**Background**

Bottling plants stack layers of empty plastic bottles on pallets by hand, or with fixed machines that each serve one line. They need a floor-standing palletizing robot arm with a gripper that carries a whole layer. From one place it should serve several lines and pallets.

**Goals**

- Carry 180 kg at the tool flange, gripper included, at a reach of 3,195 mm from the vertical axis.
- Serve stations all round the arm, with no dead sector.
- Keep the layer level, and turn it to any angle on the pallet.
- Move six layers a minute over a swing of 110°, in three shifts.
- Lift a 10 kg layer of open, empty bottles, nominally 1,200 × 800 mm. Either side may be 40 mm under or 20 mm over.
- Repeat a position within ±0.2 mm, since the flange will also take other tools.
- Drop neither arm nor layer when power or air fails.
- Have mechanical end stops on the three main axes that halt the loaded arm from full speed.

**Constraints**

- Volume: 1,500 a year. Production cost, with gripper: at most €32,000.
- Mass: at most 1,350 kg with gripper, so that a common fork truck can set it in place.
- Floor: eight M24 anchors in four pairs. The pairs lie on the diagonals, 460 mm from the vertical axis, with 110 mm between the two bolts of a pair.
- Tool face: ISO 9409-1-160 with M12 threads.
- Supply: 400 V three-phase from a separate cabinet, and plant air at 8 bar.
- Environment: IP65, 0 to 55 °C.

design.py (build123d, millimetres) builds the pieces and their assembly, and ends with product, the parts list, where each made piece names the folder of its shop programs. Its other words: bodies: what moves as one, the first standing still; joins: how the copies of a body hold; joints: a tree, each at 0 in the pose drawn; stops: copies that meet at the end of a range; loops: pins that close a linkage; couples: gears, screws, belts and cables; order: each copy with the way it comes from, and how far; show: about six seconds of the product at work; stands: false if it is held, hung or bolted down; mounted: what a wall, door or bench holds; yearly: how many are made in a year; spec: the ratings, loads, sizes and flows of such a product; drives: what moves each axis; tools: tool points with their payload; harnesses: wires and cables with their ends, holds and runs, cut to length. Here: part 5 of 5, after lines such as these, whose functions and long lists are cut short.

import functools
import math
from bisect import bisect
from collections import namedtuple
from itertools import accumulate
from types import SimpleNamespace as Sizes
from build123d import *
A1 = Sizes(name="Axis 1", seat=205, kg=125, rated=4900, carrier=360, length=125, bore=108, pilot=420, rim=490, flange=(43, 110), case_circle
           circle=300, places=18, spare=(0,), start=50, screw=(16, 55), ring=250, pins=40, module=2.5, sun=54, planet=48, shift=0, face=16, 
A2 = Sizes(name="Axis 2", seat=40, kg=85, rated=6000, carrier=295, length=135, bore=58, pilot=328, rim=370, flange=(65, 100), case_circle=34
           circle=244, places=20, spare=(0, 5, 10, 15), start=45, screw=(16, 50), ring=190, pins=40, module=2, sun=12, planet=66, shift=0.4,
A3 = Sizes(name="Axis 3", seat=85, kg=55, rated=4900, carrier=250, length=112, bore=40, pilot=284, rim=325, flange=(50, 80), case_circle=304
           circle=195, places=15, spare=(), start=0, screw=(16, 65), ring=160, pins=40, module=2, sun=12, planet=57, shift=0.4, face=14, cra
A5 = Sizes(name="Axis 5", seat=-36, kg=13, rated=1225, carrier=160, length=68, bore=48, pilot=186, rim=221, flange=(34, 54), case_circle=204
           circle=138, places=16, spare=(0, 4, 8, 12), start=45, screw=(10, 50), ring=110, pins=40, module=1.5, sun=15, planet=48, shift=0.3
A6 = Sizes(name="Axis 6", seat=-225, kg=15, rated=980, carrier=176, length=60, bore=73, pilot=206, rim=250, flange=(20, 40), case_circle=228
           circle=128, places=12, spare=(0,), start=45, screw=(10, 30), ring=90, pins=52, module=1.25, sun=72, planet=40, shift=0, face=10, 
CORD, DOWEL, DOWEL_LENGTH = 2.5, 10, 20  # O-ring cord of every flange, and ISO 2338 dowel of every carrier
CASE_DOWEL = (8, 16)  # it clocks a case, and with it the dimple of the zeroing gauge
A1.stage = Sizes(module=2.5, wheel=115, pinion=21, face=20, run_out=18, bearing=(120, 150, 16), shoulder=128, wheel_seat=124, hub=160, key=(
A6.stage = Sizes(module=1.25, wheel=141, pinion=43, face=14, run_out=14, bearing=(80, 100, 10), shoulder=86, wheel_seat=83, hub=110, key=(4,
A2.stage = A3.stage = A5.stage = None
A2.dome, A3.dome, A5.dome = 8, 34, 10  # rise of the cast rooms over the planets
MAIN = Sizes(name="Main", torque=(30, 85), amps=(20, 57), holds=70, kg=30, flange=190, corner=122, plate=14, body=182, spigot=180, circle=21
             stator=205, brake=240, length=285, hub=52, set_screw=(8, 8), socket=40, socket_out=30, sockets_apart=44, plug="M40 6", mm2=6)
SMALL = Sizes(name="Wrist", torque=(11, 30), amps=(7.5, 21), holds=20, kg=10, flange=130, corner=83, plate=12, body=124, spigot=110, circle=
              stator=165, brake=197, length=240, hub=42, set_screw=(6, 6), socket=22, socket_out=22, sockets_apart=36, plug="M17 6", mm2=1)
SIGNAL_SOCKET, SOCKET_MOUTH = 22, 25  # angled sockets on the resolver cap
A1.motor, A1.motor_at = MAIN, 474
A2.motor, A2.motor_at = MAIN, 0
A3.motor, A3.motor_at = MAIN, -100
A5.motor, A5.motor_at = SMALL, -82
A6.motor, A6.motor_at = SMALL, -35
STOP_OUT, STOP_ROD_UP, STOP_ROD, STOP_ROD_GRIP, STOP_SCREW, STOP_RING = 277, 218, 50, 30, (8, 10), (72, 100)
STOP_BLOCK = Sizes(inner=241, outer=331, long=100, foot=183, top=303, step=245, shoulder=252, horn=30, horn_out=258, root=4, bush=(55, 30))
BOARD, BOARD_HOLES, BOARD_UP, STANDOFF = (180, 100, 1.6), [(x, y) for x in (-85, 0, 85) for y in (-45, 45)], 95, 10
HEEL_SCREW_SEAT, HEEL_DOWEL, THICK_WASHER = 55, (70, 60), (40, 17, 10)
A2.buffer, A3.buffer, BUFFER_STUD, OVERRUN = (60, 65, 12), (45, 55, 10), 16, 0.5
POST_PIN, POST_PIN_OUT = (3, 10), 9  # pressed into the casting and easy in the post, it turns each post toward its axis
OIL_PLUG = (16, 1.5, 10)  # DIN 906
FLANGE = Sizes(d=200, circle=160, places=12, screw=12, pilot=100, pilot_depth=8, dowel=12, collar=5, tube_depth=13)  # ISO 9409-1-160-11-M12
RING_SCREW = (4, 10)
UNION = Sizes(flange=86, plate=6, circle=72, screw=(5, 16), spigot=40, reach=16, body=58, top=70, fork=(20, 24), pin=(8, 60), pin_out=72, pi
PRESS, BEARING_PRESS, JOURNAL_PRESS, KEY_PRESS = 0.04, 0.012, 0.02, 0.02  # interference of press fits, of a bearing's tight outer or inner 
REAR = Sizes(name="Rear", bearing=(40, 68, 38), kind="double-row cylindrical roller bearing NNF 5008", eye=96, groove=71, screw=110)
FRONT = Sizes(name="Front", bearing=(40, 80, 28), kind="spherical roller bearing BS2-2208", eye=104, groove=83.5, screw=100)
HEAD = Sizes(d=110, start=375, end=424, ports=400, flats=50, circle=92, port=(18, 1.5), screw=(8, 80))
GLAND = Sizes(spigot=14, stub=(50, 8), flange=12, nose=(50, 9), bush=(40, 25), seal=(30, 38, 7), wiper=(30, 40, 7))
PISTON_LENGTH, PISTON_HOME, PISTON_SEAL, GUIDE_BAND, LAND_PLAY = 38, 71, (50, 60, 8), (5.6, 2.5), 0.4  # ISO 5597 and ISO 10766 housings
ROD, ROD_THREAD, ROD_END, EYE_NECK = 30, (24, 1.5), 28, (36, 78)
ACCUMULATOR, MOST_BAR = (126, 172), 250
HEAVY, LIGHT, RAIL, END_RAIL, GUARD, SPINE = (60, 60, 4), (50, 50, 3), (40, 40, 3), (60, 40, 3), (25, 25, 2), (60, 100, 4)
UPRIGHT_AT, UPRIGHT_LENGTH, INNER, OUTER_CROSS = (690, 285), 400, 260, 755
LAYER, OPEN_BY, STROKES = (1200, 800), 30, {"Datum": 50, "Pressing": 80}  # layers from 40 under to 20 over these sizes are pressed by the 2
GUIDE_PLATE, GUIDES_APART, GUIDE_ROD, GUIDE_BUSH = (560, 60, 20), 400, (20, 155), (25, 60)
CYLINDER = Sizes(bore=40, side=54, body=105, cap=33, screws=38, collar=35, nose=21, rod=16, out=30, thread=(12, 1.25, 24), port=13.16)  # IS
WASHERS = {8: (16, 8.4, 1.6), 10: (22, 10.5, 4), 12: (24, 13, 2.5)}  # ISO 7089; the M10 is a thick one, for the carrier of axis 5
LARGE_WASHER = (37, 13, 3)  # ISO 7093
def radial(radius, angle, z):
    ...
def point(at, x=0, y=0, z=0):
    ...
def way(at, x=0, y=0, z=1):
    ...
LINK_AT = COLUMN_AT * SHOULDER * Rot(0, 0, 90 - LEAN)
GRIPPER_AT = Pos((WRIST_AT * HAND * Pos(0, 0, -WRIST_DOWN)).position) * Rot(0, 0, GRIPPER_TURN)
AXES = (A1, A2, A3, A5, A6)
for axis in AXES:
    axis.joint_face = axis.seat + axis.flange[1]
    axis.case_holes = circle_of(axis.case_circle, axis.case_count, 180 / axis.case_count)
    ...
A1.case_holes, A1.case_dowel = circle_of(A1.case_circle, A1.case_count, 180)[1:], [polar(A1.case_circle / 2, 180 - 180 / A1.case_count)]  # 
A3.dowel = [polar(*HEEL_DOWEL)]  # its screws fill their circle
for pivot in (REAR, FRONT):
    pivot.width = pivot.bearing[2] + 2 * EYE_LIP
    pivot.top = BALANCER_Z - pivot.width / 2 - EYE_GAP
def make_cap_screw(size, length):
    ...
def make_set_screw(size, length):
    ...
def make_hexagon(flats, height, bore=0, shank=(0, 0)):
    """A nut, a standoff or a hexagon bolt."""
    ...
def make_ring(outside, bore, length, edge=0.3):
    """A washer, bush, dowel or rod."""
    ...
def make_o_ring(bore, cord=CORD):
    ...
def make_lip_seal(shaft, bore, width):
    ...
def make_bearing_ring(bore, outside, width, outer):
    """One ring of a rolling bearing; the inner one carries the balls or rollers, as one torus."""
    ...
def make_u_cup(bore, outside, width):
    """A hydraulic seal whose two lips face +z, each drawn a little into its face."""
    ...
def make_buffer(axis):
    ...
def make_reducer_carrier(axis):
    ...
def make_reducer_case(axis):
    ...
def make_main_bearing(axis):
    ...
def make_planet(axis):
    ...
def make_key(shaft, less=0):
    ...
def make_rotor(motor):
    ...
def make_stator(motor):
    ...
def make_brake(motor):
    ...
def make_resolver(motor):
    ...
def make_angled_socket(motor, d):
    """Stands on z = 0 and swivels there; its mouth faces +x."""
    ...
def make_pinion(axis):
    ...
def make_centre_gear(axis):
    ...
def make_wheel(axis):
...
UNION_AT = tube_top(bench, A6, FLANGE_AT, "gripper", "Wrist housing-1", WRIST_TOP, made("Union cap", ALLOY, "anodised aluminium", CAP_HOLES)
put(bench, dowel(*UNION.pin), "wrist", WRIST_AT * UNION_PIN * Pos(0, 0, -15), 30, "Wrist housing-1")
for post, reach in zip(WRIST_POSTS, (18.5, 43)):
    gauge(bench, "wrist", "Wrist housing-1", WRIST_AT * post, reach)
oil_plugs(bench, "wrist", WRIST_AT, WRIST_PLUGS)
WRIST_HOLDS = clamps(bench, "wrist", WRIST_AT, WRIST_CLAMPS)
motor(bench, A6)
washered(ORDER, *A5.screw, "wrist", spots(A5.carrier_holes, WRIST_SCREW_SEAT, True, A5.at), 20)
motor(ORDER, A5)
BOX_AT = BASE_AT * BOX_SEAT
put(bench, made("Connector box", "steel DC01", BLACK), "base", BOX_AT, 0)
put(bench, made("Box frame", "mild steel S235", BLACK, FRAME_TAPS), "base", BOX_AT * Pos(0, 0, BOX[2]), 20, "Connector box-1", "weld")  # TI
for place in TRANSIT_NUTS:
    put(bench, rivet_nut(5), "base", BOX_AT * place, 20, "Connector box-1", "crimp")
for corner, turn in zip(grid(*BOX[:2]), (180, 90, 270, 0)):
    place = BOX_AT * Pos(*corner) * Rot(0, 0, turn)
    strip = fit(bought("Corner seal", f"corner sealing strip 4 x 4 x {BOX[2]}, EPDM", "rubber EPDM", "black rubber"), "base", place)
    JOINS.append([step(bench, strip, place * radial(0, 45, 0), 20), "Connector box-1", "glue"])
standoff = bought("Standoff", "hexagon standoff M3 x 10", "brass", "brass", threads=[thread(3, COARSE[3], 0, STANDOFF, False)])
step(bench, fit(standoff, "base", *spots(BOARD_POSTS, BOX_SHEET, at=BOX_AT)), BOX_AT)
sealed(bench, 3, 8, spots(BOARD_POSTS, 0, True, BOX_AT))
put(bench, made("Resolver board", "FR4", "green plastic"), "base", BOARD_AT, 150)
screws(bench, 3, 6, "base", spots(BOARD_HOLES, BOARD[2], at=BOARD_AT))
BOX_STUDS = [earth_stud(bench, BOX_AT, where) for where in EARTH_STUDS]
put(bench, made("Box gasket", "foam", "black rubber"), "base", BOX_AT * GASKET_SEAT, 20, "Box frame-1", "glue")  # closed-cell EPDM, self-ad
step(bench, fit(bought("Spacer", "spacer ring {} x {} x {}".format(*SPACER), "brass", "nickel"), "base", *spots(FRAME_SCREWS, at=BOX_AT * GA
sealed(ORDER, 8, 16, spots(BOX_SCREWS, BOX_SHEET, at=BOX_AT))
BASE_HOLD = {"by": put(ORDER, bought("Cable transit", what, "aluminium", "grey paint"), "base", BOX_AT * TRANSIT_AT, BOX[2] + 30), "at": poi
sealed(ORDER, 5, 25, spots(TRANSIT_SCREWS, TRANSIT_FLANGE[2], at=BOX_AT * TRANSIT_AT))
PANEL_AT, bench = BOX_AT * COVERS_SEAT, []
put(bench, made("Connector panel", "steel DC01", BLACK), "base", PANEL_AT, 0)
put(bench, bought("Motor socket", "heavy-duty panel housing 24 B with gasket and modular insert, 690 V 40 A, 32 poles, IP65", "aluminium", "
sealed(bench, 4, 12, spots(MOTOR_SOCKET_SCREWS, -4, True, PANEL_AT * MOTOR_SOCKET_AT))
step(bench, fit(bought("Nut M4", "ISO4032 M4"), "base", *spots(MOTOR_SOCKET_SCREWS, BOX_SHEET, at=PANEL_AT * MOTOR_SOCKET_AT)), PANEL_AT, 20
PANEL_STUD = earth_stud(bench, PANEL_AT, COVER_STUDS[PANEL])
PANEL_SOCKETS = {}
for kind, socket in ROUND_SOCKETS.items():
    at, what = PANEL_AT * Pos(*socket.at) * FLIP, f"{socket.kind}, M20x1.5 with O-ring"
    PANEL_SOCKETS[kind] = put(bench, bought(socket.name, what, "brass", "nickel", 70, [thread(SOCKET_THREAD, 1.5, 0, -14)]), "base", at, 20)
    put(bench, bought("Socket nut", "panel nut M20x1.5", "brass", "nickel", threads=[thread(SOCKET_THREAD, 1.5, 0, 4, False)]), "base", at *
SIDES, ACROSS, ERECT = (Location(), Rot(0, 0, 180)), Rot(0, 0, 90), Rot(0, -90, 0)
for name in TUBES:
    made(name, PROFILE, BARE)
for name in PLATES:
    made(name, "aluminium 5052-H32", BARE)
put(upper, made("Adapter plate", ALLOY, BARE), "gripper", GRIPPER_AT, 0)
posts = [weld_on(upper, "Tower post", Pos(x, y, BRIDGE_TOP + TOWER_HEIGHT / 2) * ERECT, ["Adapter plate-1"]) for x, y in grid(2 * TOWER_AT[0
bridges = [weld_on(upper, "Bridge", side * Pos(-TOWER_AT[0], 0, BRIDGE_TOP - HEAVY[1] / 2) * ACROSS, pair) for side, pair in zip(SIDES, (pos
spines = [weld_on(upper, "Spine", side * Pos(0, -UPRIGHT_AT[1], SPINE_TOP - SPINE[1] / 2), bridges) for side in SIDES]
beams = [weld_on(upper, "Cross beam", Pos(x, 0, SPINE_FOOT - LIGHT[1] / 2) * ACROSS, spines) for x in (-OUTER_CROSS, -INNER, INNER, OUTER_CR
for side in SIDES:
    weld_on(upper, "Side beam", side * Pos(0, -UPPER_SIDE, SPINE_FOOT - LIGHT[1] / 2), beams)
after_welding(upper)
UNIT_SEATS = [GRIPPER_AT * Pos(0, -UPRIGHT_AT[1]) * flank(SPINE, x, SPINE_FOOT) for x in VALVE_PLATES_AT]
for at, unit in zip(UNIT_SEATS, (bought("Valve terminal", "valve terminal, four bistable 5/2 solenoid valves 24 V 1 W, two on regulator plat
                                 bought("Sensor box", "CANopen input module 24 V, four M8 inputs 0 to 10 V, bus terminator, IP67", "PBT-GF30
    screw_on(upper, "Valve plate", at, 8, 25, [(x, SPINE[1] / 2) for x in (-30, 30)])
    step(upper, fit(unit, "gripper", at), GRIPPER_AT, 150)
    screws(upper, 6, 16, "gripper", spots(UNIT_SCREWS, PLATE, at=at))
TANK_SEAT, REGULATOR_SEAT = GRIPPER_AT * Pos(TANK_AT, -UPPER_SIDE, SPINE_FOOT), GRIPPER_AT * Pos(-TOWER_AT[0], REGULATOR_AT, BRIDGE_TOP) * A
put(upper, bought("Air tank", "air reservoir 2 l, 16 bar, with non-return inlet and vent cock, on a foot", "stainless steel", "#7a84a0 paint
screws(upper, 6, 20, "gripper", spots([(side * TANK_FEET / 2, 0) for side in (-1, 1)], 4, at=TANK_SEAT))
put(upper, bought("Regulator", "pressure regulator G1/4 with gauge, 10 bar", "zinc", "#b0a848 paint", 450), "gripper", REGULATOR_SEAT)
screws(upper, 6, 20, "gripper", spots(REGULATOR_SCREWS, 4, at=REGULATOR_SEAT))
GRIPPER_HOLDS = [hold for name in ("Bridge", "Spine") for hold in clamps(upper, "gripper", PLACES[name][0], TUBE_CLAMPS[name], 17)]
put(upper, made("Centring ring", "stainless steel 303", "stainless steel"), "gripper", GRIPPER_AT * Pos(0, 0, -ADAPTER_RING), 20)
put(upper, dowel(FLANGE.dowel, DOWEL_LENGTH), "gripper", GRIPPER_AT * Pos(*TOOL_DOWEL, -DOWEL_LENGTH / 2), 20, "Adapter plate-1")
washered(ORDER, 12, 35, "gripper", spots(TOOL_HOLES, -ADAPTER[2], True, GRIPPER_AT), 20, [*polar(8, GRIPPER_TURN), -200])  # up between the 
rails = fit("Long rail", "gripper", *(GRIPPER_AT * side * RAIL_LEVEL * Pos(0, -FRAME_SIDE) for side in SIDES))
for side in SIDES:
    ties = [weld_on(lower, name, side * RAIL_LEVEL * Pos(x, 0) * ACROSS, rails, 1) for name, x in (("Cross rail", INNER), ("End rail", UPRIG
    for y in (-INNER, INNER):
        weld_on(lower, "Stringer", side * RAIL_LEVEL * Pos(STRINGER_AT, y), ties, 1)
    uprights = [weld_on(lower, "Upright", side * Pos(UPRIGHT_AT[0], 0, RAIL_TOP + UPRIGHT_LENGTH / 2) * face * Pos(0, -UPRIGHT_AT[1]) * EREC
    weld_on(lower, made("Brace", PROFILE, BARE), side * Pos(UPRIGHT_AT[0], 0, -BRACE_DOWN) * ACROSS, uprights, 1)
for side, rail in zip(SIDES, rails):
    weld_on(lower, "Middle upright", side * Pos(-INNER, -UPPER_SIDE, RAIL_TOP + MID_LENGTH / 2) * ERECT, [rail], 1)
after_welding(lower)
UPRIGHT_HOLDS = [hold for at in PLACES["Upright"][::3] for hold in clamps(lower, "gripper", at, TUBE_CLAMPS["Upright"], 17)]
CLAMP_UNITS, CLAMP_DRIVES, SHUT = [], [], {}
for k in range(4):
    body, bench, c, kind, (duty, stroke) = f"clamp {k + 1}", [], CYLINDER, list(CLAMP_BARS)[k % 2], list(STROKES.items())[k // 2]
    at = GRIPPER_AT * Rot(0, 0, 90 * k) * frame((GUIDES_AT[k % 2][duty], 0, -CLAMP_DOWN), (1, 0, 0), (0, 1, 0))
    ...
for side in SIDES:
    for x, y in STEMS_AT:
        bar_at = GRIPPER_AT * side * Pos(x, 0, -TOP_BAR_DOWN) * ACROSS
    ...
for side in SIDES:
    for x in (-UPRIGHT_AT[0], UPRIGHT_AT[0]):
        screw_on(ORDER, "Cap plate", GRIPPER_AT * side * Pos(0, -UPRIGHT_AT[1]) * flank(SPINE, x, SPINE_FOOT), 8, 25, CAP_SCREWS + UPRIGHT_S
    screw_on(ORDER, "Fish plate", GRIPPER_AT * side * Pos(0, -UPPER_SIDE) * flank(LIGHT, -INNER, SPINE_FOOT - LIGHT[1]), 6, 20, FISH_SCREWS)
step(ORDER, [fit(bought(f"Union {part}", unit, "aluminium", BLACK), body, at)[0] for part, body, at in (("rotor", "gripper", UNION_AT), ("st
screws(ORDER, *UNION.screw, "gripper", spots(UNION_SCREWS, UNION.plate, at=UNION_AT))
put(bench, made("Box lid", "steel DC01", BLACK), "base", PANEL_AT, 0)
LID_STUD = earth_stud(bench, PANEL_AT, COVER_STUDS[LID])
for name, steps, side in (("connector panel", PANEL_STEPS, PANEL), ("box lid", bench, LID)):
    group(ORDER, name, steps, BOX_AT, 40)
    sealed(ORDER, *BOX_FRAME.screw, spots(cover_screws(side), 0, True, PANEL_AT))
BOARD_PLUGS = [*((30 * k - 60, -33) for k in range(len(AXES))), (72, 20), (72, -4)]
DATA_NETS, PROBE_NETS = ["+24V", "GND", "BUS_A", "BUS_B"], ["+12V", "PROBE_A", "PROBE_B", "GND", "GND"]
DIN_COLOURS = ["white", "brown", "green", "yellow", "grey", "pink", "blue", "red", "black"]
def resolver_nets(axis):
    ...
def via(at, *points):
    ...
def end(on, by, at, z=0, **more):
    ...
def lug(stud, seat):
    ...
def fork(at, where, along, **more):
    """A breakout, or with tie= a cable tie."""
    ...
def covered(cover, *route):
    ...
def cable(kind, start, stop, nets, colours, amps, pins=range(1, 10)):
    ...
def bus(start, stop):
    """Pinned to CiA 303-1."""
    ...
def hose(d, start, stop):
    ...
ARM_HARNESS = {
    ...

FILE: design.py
    "cables": [bus("tool", "ring"), hose(6, "air", "union")], "wires": []}
for k, (axis, branch, drive, board, power, signal) in enumerate(((A1, "strut", 265, 295, 220, 220), (A2, "motor 2", 250, 285, 155, 210), (A3, "motor 3", 235, 275, 190, 195),
                                                                 (A5, "motor 5", 230, 270, 135, 165), (A6, "wrist top", 225, 270, 215, 250))):
    n, amps, area = axis.name[-1], axis.motor.amps[0], axis.motor.mm2
    ARM_HARNESS["ends"].update({
        f"drive {n}": end("Motor socket-1", "ferrule", PANEL_AT * MOTOR_SOCKET_AT * Pos(44 - 22 * k, 0, 12) * ACROSS, pitch=5),
        f"board {n}": {"board": "Resolver board-1", "ref": f"J{k + 1}", "keyed": "numbered sleeve and lead length"},
        f"power {n}": {**axis.sockets["power"], "by": axis.motor.plug}, f"resolver {n}": {**axis.sockets["signal"], "by": "M17 9"}})
    ARM_HARNESS["runs"] += [covered("ties", "base", drive, f"drive {n}"), ["base", board, *via(BOX_AT, (10 * k + 20, -70, 55), (20 * k - 20, -10, 100), (BOARD_PLUGS[k][0], 50, 75)), f"board {n}"],
                            covered("sleeve", branch, power, f"power {n}"), [branch, signal, f"resolver {n}"]]
    ARM_HARNESS["wires"].append(["PE", f"drive {n}.3", f"power {n}.3", f"{area} mm2 PTFE flex 600 V green-yellow"])
    ARM_HARNESS["cables"] += [
        *(cable(f"1x{area} screened PTFE robot cable 600 V", f"drive {n}", f"power {n}", [f"{phase}{n}"], [colour], amps, [pin]) for phase, colour, pin in (("U", "brown", 1), ("V", "black", 2), ("W", "grey", 6))),
        cable("2x0.5 robot cable", f"drive {n}", f"power {n}", [f"BRAKE{n}", f"BRAKE{n}_0V"], ["red", "blue"], 1, [4, 5]),
        cable("4x2x0.25 screened robot cable", f"board {n}", f"resolver {n}", resolver_nets(axis), DIN_COLOURS, 0.05)]

TOOL_HARNESS = {
    "name": "Tool", "after": "Fish plate-2",
    "ends": {"ring": end("Union rotor-1", "lead", UNION_AT * UNION_OUTLETS[0], PORT, pitch=1), "union": end("Union rotor-1", "fitting", UNION_AT * UNION_OUTLETS[1], PORT),
             "valves": end("Valve terminal-1", "M12 5", UNIT_SEATS[0] * FEED_PORTS[0], PORT), "regulator": end("Regulator-1", "fitting", REGULATOR_SEAT * REGULATOR_PORTS[0], PORT)},
    "holds": {"tube": fork(GRIPPER_AT, (0, 0, 120), (0, 0, -1)), "gripper": GRIPPER_HOLDS[0], "spine": GRIPPER_HOLDS[1], "tool fork": fork(GRIPPER_AT, (-10, -320, 10), (-0.3, 0.15, -1))},
    "runs": [["ring", 95, "tube"], ["union", 100, "tube"],
             covered("conduit 15", "tube", 435, *via(GRIPPER_AT, (0, 0, 0), (0, 0, -120), (-28, 0, -195)), "gripper", 420, *via(GRIPPER_AT, (-245, -25, -212), (-320, -140, -195)), "spine",
                     600, *via(GRIPPER_AT, (-325, -365, -150), (-275, -385, -70), (-165, -355, 0), (-80, -335, 75), (-20, -328, 80)), "tool fork"),
             ["tool fork", 130, "valves"], ["tool fork", 165, "regulator"]],
    "cables": [bus("ring", "valves"), hose(6, "union", "regulator")]}

PANEL_HARNESSES = [{
    "name": f"{kind.capitalize()} lead", "after": "Fish plate-2",
    "ends": {"socket": end(PANEL_SOCKETS[kind][0], "solder", PANEL_SOCKETS[kind][1], pitch=3), "board": {"board": "Resolver board-1", "ref": ref}},
    "runs": [covered("twisted", "socket", length, *via(BOX_AT, *points), "board")],
    "wires": [[net, f"socket.{k + 1}", f"board.{k + 1}", f"AWG24 {DIN_COLOURS[k]}", 0.3] for k, net in enumerate(nets)]}
    for kind, ref, nets, length, points in (("data", "J6", DATA_NETS, 250, [(112, -30, 100), (90, 90, 70)]), ("probe", "J7", PROBE_NETS, 285, [(130, -90, 85), (95, 60, 45)]))]
PANEL_HARNESSES += [{
    "name": name, "after": "Fish plate-2", "ends": {"start": start, "stud": lug(*stud)}, "runs": [["start", length, *via(BOX_AT, *points), "stud"]], "wires": [["PE", "start.1", "stud.1", "6 mm2 green-yellow"]]}
    for stud, (name, start, length, points) in zip(BOX_STUDS, (("Earth lead", end("Motor socket-1", "ferrule", PANEL_AT * MOTOR_SOCKET_AT * Pos(52, 14, 12)), 250, [(-145, -100, 90), (-140, -70, 25)]),
                                                               ("Panel earth", lug(*PANEL_STUD), 265, [(55, -85, 120), (130, -30, 40)]), ("Lid earth", lug(*LID_STUD), 290, [(-30, 70, 125), (-125, 60, 35)])))]

AIR_HARNESSES = [{"name": name, "after": "Fish plate-2", "ends": {"tank": end("Air tank-1", "fitting", TANK_SEAT * port, PORT), "unit": unit}, "runs": [["tank", length, *via(GRIPPER_AT, *points), "unit"]],
                  "cables": [hose(8, "tank", "unit")]} for name, port, unit, length, points in (
    ("Tank feed", TANK_PORTS[0], end("Regulator-1", "fitting", REGULATOR_SEAT * REGULATOR_PORTS[1], PORT), 390, [(-260, -440, -215), (-215, -310, -125)]),
    ("Valve feed", TANK_PORTS[1], end("Valve terminal-1", "fitting", UNIT_SEATS[0] * FEED_PORTS[2], PORT), 520, [(-220, -490, -235), (-60, -370, -175), (10, -305, -125)]))]

# Hoses and sensor leads run along the near spine and down its two uprights
TIE_OFF, TIE_LEVEL = RAIL[0] / 2 + 9, RAIL_TOP - RAIL[1] / 2
CLAMP_HARNESS = {
    "name": "Clamps", "after": "Fish plate-2",
    "ends": {"bus out": end("Valve terminal-1", "M12 5", UNIT_SEATS[0] * FEED_PORTS[1], PORT), "bus in": end("Sensor box-1", "M12 5", UNIT_SEATS[1] * SENSOR_PORTS[-1], PORT)},
    "holds": {"split": fork(GRIPPER_AT, (490, -238, -250), (1, 0, 0)), "sensors": fork(GRIPPER_AT, (690, -170, -130), (1, 0.2, 0.5)), "cross": fork(GRIPPER_AT, (INNER + TIE_OFF, 60, TIE_LEVEL), (0, 1, 0), tie="Cross rail-1")},
    "runs": [["bus out", 275, *via(GRIPPER_AT, (290, -270, -125), (335, -240, -215)), "top 1"], covered("spiral", "top 2", 585, *via(GRIPPER_AT, (125, -236, -255)), "top 1"),
             covered("spiral", "top 1", 76, "split", 255, *via(GRIPPER_AT, (590, -205, -195)), "sensors"), ["sensors", 175, "bus in"],
             covered("spiral", "rail 1", 410, *via(GRIPPER_AT, (360, -200, -720), (300, -100, -720)), "cross", 395, *via(GRIPPER_AT, (300, 180, -690), (230, 285, -660)), "clamp 2"),
             covered("spiral", "rail 2", 395, *via(GRIPPER_AT, (-370, -226, -700), (-260, -240, -670)), "clamp 4")],
    "cables": [bus("bus out", "bus in")]}

for n, side, stringer, start, length in ((1, 1, 1, "split", 400), (2, -1, 4, "top 2", 735)):
    CLAMP_HARNESS["holds"].update({f"top {n}": GRIPPER_HOLDS[n + 1], f"upright {n}": UPRIGHT_HOLDS[n - 1],
                                   f"rail {n}": fork(GRIPPER_AT, (470 * side, TIE_OFF - INNER, TIE_LEVEL), (1, 0, 0), tie=f"Stringer-{stringer}")})
    CLAMP_HARNESS["runs"].append(covered("spiral", start, length, *via(GRIPPER_AT, (555 * side, -238, -266), (630 * side, -238, -340), (660 * side, -238, -425)), f"upright {n}",
                                         350, *via(GRIPPER_AT, (660 * side, -228, -645), (570 * side, -224, -708)), f"rail {n}", 255 + 10 * side, *via(GRIPPER_AT, (400 * side, -195, -700), (415 * side, -135, -670)), f"clamp {2 * n - 1}"))
for k, (at, stroke, sensor, fittings) in enumerate(CLAMP_UNITS):
    n, side, middle = k + 1, 1 if k == 2 else -1, -(CYLINDER.body + stroke) / 2
    CLAMP_HARNESS["holds"][f"clamp {n}"] = fork(at, ((100 if k % 2 else 60) * side, 115, middle - (0 if k % 2 else 20)), (1, 0, 0))
    CLAMP_HARNESS["ends"].update({f"sensor {n}": end(sensor, "lead", at * sensor_seat(stroke) * radial(sensor_length(stroke) / 2, 180, SENSOR[1] / 2 + 1), pitch=1),
                                  f"input {n}": end("Sensor box-1", "M8 3", UNIT_SEATS[1] * SENSOR_PORTS[k], PORT, keyed="numbered sleeve")})
    CLAMP_HARNESS["runs"] += [[f"clamp {n}", 210 + 55 * (k % 2), *via(at, (16, 80, 2 * middle - 10), (16, 40, 2 * middle)), f"sensor {n}"], ["sensors", 140 + 25 * k, f"input {n}"]]
    CLAMP_HARNESS["cables"].append(cable("3x0.14 cable", f"sensor {n}", f"input {n}", ["TOOL_24V", "TOOL_0V", f"BAR{n}"], ["brown", "blue", "black"], 0.02, [1, 3, 4]))
    for line, valve, port, fitting in zip(("shut", "open"), VALVE_PORTS[k], cylinder_ports(stroke), fittings):
        CLAMP_HARNESS["ends"].update({f"valve {line} {n}": end("Valve terminal-1", "fitting", UNIT_SEATS[0] * valve, PORT), f"{line} {n}": end(fitting, "fitting", at * port, FITTING)})
        CLAMP_HARNESS["runs"] += [[f"valve {line} {n}", 350 + 20 * (k % 2) + 25 * (line == "open"), f"top {1 + k // 2}"], [f"clamp {n}", 160 if k % 2 else 150 - 30 * (line == "open"), f"{line} {n}"]]
        CLAMP_HARNESS["cables"].append(hose(6, f"valve {line} {n}", f"{line} {n}"))
HARNESSES = [ARM_HARNESS, TOOL_HARNESS, *PANEL_HARNESSES, *AIR_HARNESSES, CLAMP_HARNESS]


def copies(name, piece):
    return [place * piece for place in PLACES[name]]


if __name__ == "__main__":
    assembly = Compound(children=[
        PLACES["Column"][0] * make_column(),  # Column-1
        PLACES["Axis 1 upper bearing outer ring"][0] * make_bearing_ring(*A1.stage.bearing, outer=True),  # Axis 1 upper bearing outer ring-1
        PLACES["Axis 1 upper bearing inner ring"][0] * make_bearing_ring(*A1.stage.bearing, outer=False),  # Axis 1 upper bearing inner ring-1
        PLACES["Axis 1 centre gear"][0] * make_centre_gear(A1),  # Axis 1 centre gear-1
        PLACES["Axis 1 wheel key"][0] * make_key(A1.stage),  # Axis 1 wheel key-1
        PLACES["Axis 1 wheel"][0] * make_wheel(A1),  # Axis 1 wheel-1
        PLACES["Axis 1 reducer case"][0] * make_reducer_case(A1),  # Axis 1 reducer case-1
        PLACES["Axis 1 reducer carrier"][0] * make_reducer_carrier(A1),  # Axis 1 reducer carrier-1
        *copies("Axis 1 main bearing", make_main_bearing(A1)),  # Axis 1 main bearing
        *copies("Axis 1 planet", make_planet(A1)),  # Axis 1 planet
        PLACES["Axis 1 lower bearing outer ring"][0] * make_bearing_ring(*A1.stage.bearing, outer=True),  # Axis 1 lower bearing outer ring-1
        PLACES["Axis 1 lower bearing inner ring"][0] * make_bearing_ring(*A1.stage.bearing, outer=False),  # Axis 1 lower bearing inner ring-1
        PLACES["Lip seal 360"][0] * make_lip_seal(A1.carrier, A1.carrier + 16, 8),  # Lip seal 360-1
        PLACES["O-ring 250"][0] * make_o_ring(250),  # O-ring 250-1
        PLACES["O-ring 416"][0] * make_o_ring(416),  # O-ring 416-1
        *copies("Dowel 10x20", make_ring(DOWEL, 0, DOWEL_LENGTH, 1)),  # Dowel 10x20
        *copies("Dowel 8x16", make_ring(CASE_DOWEL[0], 0, CASE_DOWEL[1], 0.8)),  # Dowel 8x16
        *copies("Screw M12x90", make_cap_screw(12, 90)),  # Screw M12x90
        PLACES["Stop lug"][0] * make_stop_lug(),  # Stop lug-1
        *copies("Screw M16x55", make_cap_screw(16, 55)),  # Screw M16x55
        PLACES["Base"][0] * make_base(),  # Base-1
        PLACES["Axis 1 cable tube"][0] * make_cable_tube(A1),  # Axis 1 cable tube-1
        PLACES["Trailing stop"][0] * make_trailing_stop(),  # Trailing stop-1
        *copies("Stop bush", make_ring(STOP_BLOCK.bush[0] + PRESS, STOP_ROD + 0.1, STOP_BLOCK.bush[1])),  # Stop bush
        *copies("Glide", make_glide()),  # Glide
        PLACES["Grease nipple"][0] * make_grease_nipple(),  # Grease nipple-1
        *copies("Stop ring", make_ring(STOP_RING[0], STOP_ROD - 0.2, STOP_RING[1], 2)),  # Stop ring
        PLACES["Stop rod"][0] * make_stop_rod(),  # Stop rod-1
        *copies("Set screw M8", make_set_screw(*STOP_SCREW)),  # Set screw M8
        *copies("Gauge post", make_gauge_post()),  # Gauge post
        *copies("Dowel 3x10", make_ring(POST_PIN[0], 0, POST_PIN[1])),  # Dowel 3x10
        *copies("Gauge cartridge", make_gauge_cartridge()),  # Gauge cartridge
        *copies("Oil plug", make_set_screw(OIL_PLUG[0], OIL_PLUG[2])),  # Oil plug
        PLACES["Earth washer"][0] * make_ring(*WASHERS[8], 0.1),  # Earth washer-1
        *copies("Screw M8x12", make_cap_screw(8, 12)),  # Screw M8x12
        PLACES["Lip seal 100"][0] * make_lip_seal(*A1.stage.seal),  # Lip seal 100-1
        PLACES["Axis 1 mouth ring"][0] * make_mouth_ring(A1),  # Axis 1 mouth ring-1
        *copies("Set screw M4", make_set_screw(*RING_SCREW)),  # Set screw M4
        *copies("Harness clamp 58", make_clamp(58)),  # Harness clamp 58
        *copies("Screw M6x80", make_cap_screw(6, 80)),  # Screw M6x80
        *copies("Harness clamp 42", make_clamp(42)),  # Harness clamp 42
        *copies("Screw M6x70", make_cap_screw(6, 70)),  # Screw M6x70
        *copies("Main motor stator", make_stator(MAIN)),  # Main motor stator
        *copies("Main motor rotor", make_rotor(MAIN)),  # Main motor rotor
        *copies("Main motor brake", make_brake(MAIN)),  # Main motor brake
        *copies("Main motor resolver", make_resolver(MAIN)),  # Main motor resolver
        *copies("Main motor power socket", make_angled_socket(MAIN, MAIN.socket)),  # Main motor power socket
        *copies("Main motor signal socket", make_angled_socket(MAIN, SIGNAL_SOCKET)),  # Main motor signal socket
        *copies("O-ring 176", make_o_ring(176)),  # O-ring 176
        *copies("Main motor key", make_key(MAIN)),  # Main motor key
        PLACES["Axis 1 pinion"][0] * make_pinion(A1),  # Axis 1 pinion-1
        *copies("Set screw M8x8", make_set_screw(*MAIN.set_screw)),  # Set screw M8x8
        *copies("Screw M12x35", make_cap_screw(12, 35)),  # Screw M12x35
        *copies("Axis 2 buffer", make_buffer(A2)),  # Axis 2 buffer
        PLACES["Rear pivot pin"][0] * make_pivot_pin(REAR),  # Rear pivot pin-1
        PLACES["Front pivot pin"][0] * make_pivot_pin(FRONT),  # Front pivot pin-1
        PLACES["Link arm"][0] * make_link_arm(),  # Link arm-1
        PLACES["Axis 2 reducer case"][0] * make_reducer_case(A2),  # Axis 2 reducer case-1
        PLACES["Axis 2 reducer carrier"][0] * make_reducer_carrier(A2),  # Axis 2 reducer carrier-1
        *copies("Axis 2 main bearing", make_main_bearing(A2)),  # Axis 2 main bearing
        *copies("Axis 2 planet", make_planet(A2)),  # Axis 2 planet
        PLACES["Lip seal 295"][0] * make_lip_seal(A2.carrier, A2.carrier + 16, 8),  # Lip seal 295-1
        PLACES["O-ring 190"][0] * make_o_ring(190),  # O-ring 190-1
        PLACES["O-ring 324"][0] * make_o_ring(324),  # O-ring 324-1
        *copies("Screw M12x55", make_cap_screw(12, 55)),  # Screw M12x55
        PLACES["Axis 3 reducer case"][0] * make_reducer_case(A3),  # Axis 3 reducer case-1
        PLACES["Axis 3 reducer carrier"][0] * make_reducer_carrier(A3),  # Axis 3 reducer carrier-1
        *copies("Axis 3 main bearing", make_main_bearing(A3)),  # Axis 3 main bearing
        *copies("Axis 3 planet", make_planet(A3)),  # Axis 3 planet
        PLACES["Lip seal 250"][0] * make_lip_seal(A3.carrier, A3.carrier + 16, 8),  # Lip seal 250-1
        PLACES["O-ring 160"][0] * make_o_ring(160),  # O-ring 160-1
        PLACES["O-ring 280"][0] * make_o_ring(280),  # O-ring 280-1
        *copies("Screw M12x50", make_cap_screw(12, 50)),  # Screw M12x50
        PLACES["Core plug"][0] * make_core_plug(),  # Core plug-1
        *copies("Thread cap", make_thread_cap()),  # Thread cap
        *copies("Screw M16x50", make_cap_screw(16, 50)),  # Screw M16x50
        PLACES["Axis 2 pinion"][0] * make_pinion(A2),  # Axis 2 pinion-1
        PLACES["Cylinder barrel"][0] * make_cylinder_barrel(),  # Cylinder barrel-1
        PLACES["Cylinder foot"][0] * make_eye(REAR),  # Cylinder foot-1
        PLACES["Vent valve"][0] * make_vent_valve(),  # Vent valve-1
        PLACES["Barrel flange"][0] * make_barrel_flange(),  # Barrel flange-1
        PLACES["Cylinder head"][0] * make_cylinder_head(),  # Cylinder head-1
        *copies("Screw M8x80", make_cap_screw(*HEAD.screw)),  # Screw M8x80
        PLACES["Piston rod"][0] * make_piston_rod(),  # Piston rod-1
        PLACES["Piston"][0] * make_piston(),  # Piston-1
        PLACES["Piston seal"][0] * make_u_cup(*PISTON_SEAL),  # Piston seal-1
        *copies("Guide band", make_guide_band()),  # Guide band
        PLACES["O-ring 68"][0] * make_o_ring(68),  # O-ring 68-1
        PLACES["O-ring 56"][0] * make_o_ring(56),  # O-ring 56-1
        PLACES["Gland"][0] * make_gland(),  # Gland-1
        PLACES["Rod seal"][0] * make_u_cup(*GLAND.seal),  # Rod seal-1
        PLACES["Rod bush"][0] * make_ring(GLAND.bush[0] + PRESS, ROD + 0.06, GLAND.bush[1]),  # Rod bush-1
        PLACES["Wiper"][0] * make_lip_seal(*GLAND.wiper),  # Wiper-1
        *copies("Screw M8x25", make_cap_screw(8, 25)),  # Screw M8x25
        PLACES["Gaiter"][0] * make_gaiter(GAITER),  # Gaiter-1
        PLACES["Cuff clip 50"][0] * make_cuff_clip(GLAND.nose[0]),  # Cuff clip 50-1
        PLACES["Cuff clip 36"][0] * make_cuff_clip(EYE_NECK[0]),  # Cuff clip 36-1
        PLACES["Rod eye"][0] * make_eye(FRONT),  # Rod eye-1
        PLACES["Rear eye bearing outer ring"][0] * make_bearing_ring(*REAR.bearing, outer=True),  # Rear eye bearing outer ring-1
        PLACES["Rear eye bearing inner ring"][0] * make_bearing_ring(*REAR.bearing, outer=False),  # Rear eye bearing inner ring-1
        PLACES["Front eye bearing outer ring"][0] * make_bearing_ring(*FRONT.bearing, outer=True),  # Front eye bearing outer ring-1
        PLACES["Front eye bearing inner ring"][0] * make_bearing_ring(*FRONT.bearing, outer=False),  # Front eye bearing inner ring-1
        *copies("Accumulator", make_accumulator()),  # Accumulator
        PLACES["Pressure gauge"][0] * make_pressure_gauge(),  # Pressure gauge-1
        PLACES["Circlip 68"][0] * make_circlip(REAR),  # Circlip 68-1
        PLACES["Circlip 80"][0] * make_circlip(FRONT),  # Circlip 80-1
        *copies("Keeper", make_keeper()),  # Keeper
        *copies("Screw M10x110", make_cap_screw(10, 110)),  # Screw M10x110
        *copies("Screw M10x100", make_cap_screw(10, 100)),  # Screw M10x100
        PLACES["Forearm"][0] * make_forearm(),  # Forearm-1
        *copies("Axis 3 buffer", make_buffer(A3)),  # Axis 3 buffer
        PLACES["Axis 5 reducer case"][0] * make_reducer_case(A5),  # Axis 5 reducer case-1
        PLACES["Axis 5 reducer carrier"][0] * make_reducer_carrier(A5),  # Axis 5 reducer carrier-1
        *copies("Axis 5 main bearing", make_main_bearing(A5)),  # Axis 5 main bearing
        *copies("Axis 5 planet", make_planet(A5)),  # Axis 5 planet
        PLACES["Lip seal 160"][0] * make_lip_seal(A5.carrier, A5.carrier + 16, 8),  # Lip seal 160-1
        PLACES["O-ring 110"][0] * make_o_ring(110),  # O-ring 110-1
        PLACES["O-ring 182"][0] * make_o_ring(182),  # O-ring 182-1
        *copies("Screw M8x35", make_cap_screw(8, 35)),  # Screw M8x35

        *copies("Access cover", make_access_cover()),  # Access cover
        *copies("Screw M5x10", make_cap_screw(5, 10)),  # Screw M5x10
        PLACES["Elbow bracket"][0] * make_elbow_bracket(),  # Elbow bracket-1
        *copies("Screw M8x16", make_cap_screw(8, 16)),  # Screw M8x16
        *copies("Screw M6x65", make_cap_screw(6, 65)),  # Screw M6x65
        PLACES["Harness branch 42"][0] * make_branch(42),  # Harness branch 42-1
        PLACES["Harness clamp 34"][0] * make_clamp(34),  # Harness clamp 34-1
        PLACES["Harness branch 34"][0] * make_branch(34),  # Harness branch 34-1
        *copies("Screw M6x60", make_cap_screw(6, 60)),  # Screw M6x60
        PLACES["Tip plug"][0] * make_tip_plug(),  # Tip plug-1
        *copies("Washer M16", make_ring(*THICK_WASHER)),  # Washer M16
        *copies("Screw M16x65", make_cap_screw(*A3.screw)),  # Screw M16x65
        PLACES["Motor flange"][0] * make_motor_flange(),  # Motor flange-1
        PLACES["O-ring 236"][0] * make_o_ring(236),  # O-ring 236-1
        *copies("Washer M8", make_ring(*WASHERS[8], 0.1)),  # Washer M8
        PLACES["Axis 3 pinion"][0] * make_pinion(A3),  # Axis 3 pinion-1
        PLACES["Wrist housing"][0] * make_wrist_housing(),  # Wrist housing-1
        PLACES["Axis 6 upper bearing outer ring"][0] * make_bearing_ring(*A6.stage.bearing, outer=True),  # Axis 6 upper bearing outer ring-1
        PLACES["Axis 6 upper bearing inner ring"][0] * make_bearing_ring(*A6.stage.bearing, outer=False),  # Axis 6 upper bearing inner ring-1
        PLACES["Axis 6 centre gear"][0] * make_centre_gear(A6),  # Axis 6 centre gear-1
        PLACES["Axis 6 wheel key"][0] * make_key(A6.stage),  # Axis 6 wheel key-1
        PLACES["Axis 6 wheel"][0] * make_wheel(A6),  # Axis 6 wheel-1
        PLACES["Axis 6 reducer case"][0] * make_reducer_case(A6),  # Axis 6 reducer case-1
        PLACES["Axis 6 reducer carrier"][0] * make_reducer_carrier(A6),  # Axis 6 reducer carrier-1
        *copies("Axis 6 main bearing", make_main_bearing(A6)),  # Axis 6 main bearing
        *copies("Axis 6 planet", make_planet(A6)),  # Axis 6 planet
        PLACES["Axis 6 lower bearing outer ring"][0] * make_bearing_ring(*A6.stage.bearing, outer=True),  # Axis 6 lower bearing outer ring-1
        PLACES["Axis 6 lower bearing inner ring"][0] * make_bearing_ring(*A6.stage.bearing, outer=False),  # Axis 6 lower bearing inner ring-1
        PLACES["Lip seal 176"][0] * make_lip_seal(A6.carrier, A6.carrier + 16, 8),  # Lip seal 176-1
        PLACES["O-ring 90"][0] * make_o_ring(90),  # O-ring 90-1
        PLACES["O-ring 202"][0] * make_o_ring(202),  # O-ring 202-1
        PLACES["Tool flange"][0] * make_tool_flange(),  # Tool flange-1
        PLACES["Axis 6 cable tube"][0] * make_cable_tube(A6),  # Axis 6 cable tube-1
        *copies("Screw M10x30", make_cap_screw(10, 30)),  # Screw M10x30
        PLACES["Lip seal 70"][0] * make_lip_seal(*A6.stage.seal),  # Lip seal 70-1
        PLACES["Union cap"][0] * make_union_cap(),  # Union cap-1
        PLACES["Dowel 8x60"][0] * make_ring(UNION.pin[0], 0, UNION.pin[1], 0.8),  # Dowel 8x60-1
        PLACES["Union rotor"][0] * make_union_rotor(),  # Union rotor-1
        PLACES["Union stator"][0] * make_union_stator(),  # Union stator-1
        *copies("Screw M5x16", make_cap_screw(5, 16)),  # Screw M5x16
        PLACES["Harness clamp 28"][0] * make_clamp(28),  # Harness clamp 28-1
        *copies("Screw M6x55", make_cap_screw(6, 55)),  # Screw M6x55
        *copies("Harness clamp 21", make_clamp(21)),  # Harness clamp 21
        *copies("Screw M6x50", make_cap_screw(6, 50)),  # Screw M6x50
        *copies("Wrist motor stator", make_stator(SMALL)),  # Wrist motor stator
        *copies("Wrist motor rotor", make_rotor(SMALL)),  # Wrist motor rotor
        *copies("Wrist motor brake", make_brake(SMALL)),  # Wrist motor brake
        *copies("Wrist motor resolver", make_resolver(SMALL)),  # Wrist motor resolver
        *copies("Wrist motor power socket", make_angled_socket(SMALL, SMALL.socket)),  # Wrist motor power socket
        *copies("Wrist motor signal socket", make_angled_socket(SMALL, SIGNAL_SOCKET)),  # Wrist motor signal socket
        *copies("O-ring 106", make_o_ring(106)),  # O-ring 106
        *copies("Wrist motor key", make_key(SMALL)),  # Wrist motor key
        PLACES["Axis 6 pinion"][0] * make_pinion(A6),  # Axis 6 pinion-1
        *copies("Set screw M6x6", make_set_screw(*SMALL.set_screw)),  # Set screw M6x6
        *copies("Washer M10", make_ring(*WASHERS[10])),  # Washer M10
        *copies("Screw M10x50", make_cap_screw(10, 50)),  # Screw M10x50
        PLACES["Axis 5 pinion"][0] * make_pinion(A5),  # Axis 5 pinion-1
        PLACES["Connector box"][0] * make_connector_box(),  # Connector box-1
        PLACES["Box frame"][0] * make_box_frame(),  # Box frame-1
        *copies("Spacer", make_ring(*SPACER, 0.1)),  # Spacer
        *copies("Sealing washer M3", make_ring(*SEALING_WASHERS[3], 0.1)),  # Sealing washer M3
        *copies("Sealing washer M4", make_ring(*SEALING_WASHERS[4], 0.1)),  # Sealing washer M4
        *copies("Sealing washer M5", make_ring(*SEALING_WASHERS[5], 0.1)),  # Sealing washer M5
        *copies("Sealing washer M6", make_ring(*SEALING_WASHERS[6], 0.1)),  # Sealing washer M6
        *copies("Sealing washer M8", make_ring(*SEALING_WASHERS[8], 0.1)),  # Sealing washer M8
        *copies("Screw M3x8", make_cap_screw(3, 8)),  # Screw M3x8
        *copies("Screw M5x25", make_cap_screw(5, 25)),  # Screw M5x25
        *copies("Corner seal", make_corner_seal()),  # Corner seal
        PLACES["Cable transit"][0] * make_cable_transit(),  # Cable transit-1
        *copies("Standoff", make_hexagon(5.5, STANDOFF, 3)),  # Standoff
        *copies("Screw M3x6", make_cap_screw(3, 6)),  # Screw M3x6
        PLACES["Resolver board"][0] * make_resolver_board(),  # Resolver board-1
        *copies("Screw M6x16", make_cap_screw(6, 16)),  # Screw M6x16
        *copies("Earth nut", make_hexagon(10, 5.2, 6)),  # Earth nut
        PLACES["Box gasket"][0] * make_box_gasket(),  # Box gasket-1
        PLACES["Connector panel"][0] * make_box_cover(PANEL),  # Connector panel-1
        PLACES["Motor socket"][0] * make_motor_socket(),  # Motor socket-1
        *copies("Screw M4x12", make_cap_screw(4, 12)),  # Screw M4x12
        *copies("Nut M4", make_hexagon(7, 3.2, 4)),  # Nut M4
        PLACES["Signal socket"][0] * make_round_socket(*ROUND_SOCKETS["data"].nose),  # Signal socket-1
        PLACES["Probe socket"][0] * make_round_socket(*ROUND_SOCKETS["probe"].nose),  # Probe socket-1
        PLACES["Tool socket"][0] * make_round_socket(*ROUND_SOCKETS["tool"].nose),  # Tool socket-1
        *copies("Socket nut", make_hexagon(24, 4, SOCKET_THREAD)),  # Socket nut
        PLACES["Air bulkhead"][0] * make_round_socket(*ROUND_SOCKETS["air"].nose),  # Air bulkhead-1
        PLACES["Adapter plate"][0] * make_adapter_plate(),  # Adapter plate-1
        *copies("Tower post", make_frame_tube("Tower post")),  # Tower post
        *copies("Bridge", make_frame_tube("Bridge")),  # Bridge
        *copies("Spine", make_frame_tube("Spine")),  # Spine
        *copies("Cross beam", make_frame_tube("Cross beam")),  # Cross beam
        *copies("Side beam", make_frame_tube("Side beam")),  # Side beam
        *copies("Rivet nut M6", make_rivet_nut(6)),  # Rivet nut M6
        *copies("Rivet nut M8", make_rivet_nut(8)),  # Rivet nut M8
        *copies("Valve plate", make_flat_plate("Valve plate")),  # Valve plate
        PLACES["Valve terminal"][0] * make_valve_terminal(),  # Valve terminal-1
        PLACES["Sensor box"][0] * make_sensor_box(),  # Sensor box-1
        PLACES["Air tank"][0] * make_air_tank(),  # Air tank-1
        *copies("Screw M6x20", make_cap_screw(6, 20)),  # Screw M6x20
        PLACES["Regulator"][0] * make_regulator(),  # Regulator-1
        *copies("Harness clamp 18", make_clamp(18)),  # Harness clamp 18
        PLACES["Centring ring"][0] * make_centring_ring(),  # Centring ring-1
        PLACES["Dowel 12x20"][0] * make_ring(FLANGE.dowel, 0, DOWEL_LENGTH, 1),  # Dowel 12x20-1
        *copies("Long rail", make_frame_tube("Long rail")),  # Long rail
        *copies("Cross rail", make_frame_tube("Cross rail")),  # Cross rail
        *copies("End rail", make_frame_tube("End rail")),  # End rail
        *copies("Stringer", make_frame_tube("Stringer")),  # Stringer
        *copies("Upright", make_frame_tube("Upright")),  # Upright
        *copies("Brace", make_brace()),  # Brace
        *copies("Middle upright", make_frame_tube("Middle upright")),  # Middle upright
        *copies("Rivet nut M5", make_rivet_nut(5)),  # Rivet nut M5
        *copies("Guide plate", make_guide_plate()),  # Guide plate
        *copies("Guide bush", make_ring(GUIDE_BUSH[0] + PRESS, GUIDE_ROD[0] + 0.06, GUIDE_BUSH[1])),  # Guide bush
        *copies("Datum cylinder", make_air_cylinder(STROKES["Datum"])),  # Datum cylinder
        *copies("Pressing cylinder", make_air_cylinder(STROKES["Pressing"])),  # Pressing cylinder
        *copies("Datum cylinder rod", make_air_cylinder_rod(STROKES["Datum"])),  # Datum cylinder rod
        *copies("Pressing cylinder rod", make_air_cylinder_rod(STROKES["Pressing"])),  # Pressing cylinder rod
        *copies("Datum sensor", make_position_sensor(STROKES["Datum"])),  # Datum sensor
        *copies("Pressing sensor", make_position_sensor(STROKES["Pressing"])),  # Pressing sensor
        *copies("Screw M3x10", make_cap_screw(3, 10)),  # Screw M3x10
        *copies("Screw M6x30", make_cap_screw(6, 30)),  # Screw M6x30
        *copies("Push-in fitting", make_push_in_fitting()),  # Push-in fitting
        *copies("Guide rod", make_guide_rod()),  # Guide rod
        *copies("End clamp bar", make_clamp_bar("End")),  # End clamp bar
        *copies("End pad", make_clamp_pad("End")),  # End pad
        *copies("Screw M8x20", make_cap_screw(8, 20)),  # Screw M8x20
        *copies("Rod nut", make_hexagon(18, 6, 12)),  # Rod nut
        *copies("Saddle", make_flat_plate("Saddle")),  # Saddle
        *copies("Screw M8x55", make_cap_screw(8, 55)),  # Screw M8x55
        *copies("Side clamp bar", make_clamp_bar("Side")),  # Side clamp bar
        *copies("Side pad", make_clamp_pad("Side")),  # Side pad
        *copies("Top bar", make_top_bar()),  # Top bar
        *copies("Stem", make_stem()),  # Stem
        *copies("Nut M12", make_hexagon(18, 10.8, 12)),  # Nut M12
        *copies("Washer M12", make_ring(*WASHERS[12])),  # Washer M12
        *copies("Large washer M12", make_ring(*LARGE_WASHER)),  # Large washer M12
        *copies("Gusset", make_flat_plate("Gusset")),  # Gusset
        *copies("Screw M5x20", make_cap_screw(5, 20)),  # Screw M5x20
        *copies("Corner post", make_flat_plate("Corner post")),  # Corner post
        *copies("Upper guard", make_frame_tube("Upper guard")),  # Upper guard
        *copies("Lower guard", make_frame_tube("Lower guard")),  # Lower guard
        *copies("Cap plate", make_flat_plate("Cap plate")),  # Cap plate
        *copies("Fish plate", make_flat_plate("Fish plate")),  # Fish plate
        PLACES["Box lid"][0] * make_box_cover(LID),  # Box lid-1
    ])

EFFICIENCY = 0.85
product = {
    "name": "Five-axis palletizing robot with layer gripper",
    "yearly": 1500,
    "pieces": PIECES, "bodies": BODIES, "joins": JOINS, "joints": JOINTS, "couples": COUPLES, "stops": STOPS, "order": ORDER, "harnesses": HARNESSES,
    "loops": [{"between": ["balancer rod", "link arm"], "at": point(eye_at), "axis": way(LINK_AT)}],
    # The counterbalance takes up to 7800 N m off axis 2, beside what its drive gives
    "drives": [{"joint": axis.name, "by": axis.drive, "rated": round(min(axis.motor.torque[0] * axis.ratio * EFFICIENCY, axis.rated), -1), "speed": axis.speed, "brake": True,
                "peak": round(min(axis.motor.torque[1] * axis.ratio * EFFICIENCY, 2.5 * axis.rated), -1)} for axis in AXES] + CLAMP_DRIVES,
    "tools": [{"on": "Tool flange-1", "at": point(GRIPPER_AT), "payload_kg": 180}],  # the gripper's own 113 kg are part of it
    "stands": False, "mounted": ["Base-1"],  # by the site's eight M24 floor bolts
    "show": [{"move": {"Axis 2": -14, "Axis 3": -2, "Axis 5": 16, "Axis 6": -35}, "seconds": 1.2},
             {"move": SHUT, "seconds": 0.5},
             {"move": {"Axis 2": -4, "Axis 3": 24, "Axis 5": -20}, "seconds": 0.9},
             {"move": {"Axis 1": 110, "Axis 6": -145, "Axis 2": -22, "Axis 3": 34, "Axis 5": -12}, "seconds": 2.1},
             {"move": {"Axis 2": -28, "Axis 3": 24, "Axis 5": 4}, "seconds": 0.7},
             {"move": {drive["joint"]: 0 for drive in CLAMP_DRIVES}, "seconds": 0.5},
             {"move": {axis.name: 0 for axis in AXES}, "seconds": 2.1}],
    "spec": {"grams": 1093000 + 113000,
             "volts": 400, "ip": 65,  # what falls down the cable tube of axis 1 runs out under the base, outside the sealed box
             "loads": [{"in": "Cylinder barrel-1", "bar": MOST_BAR}]},
}
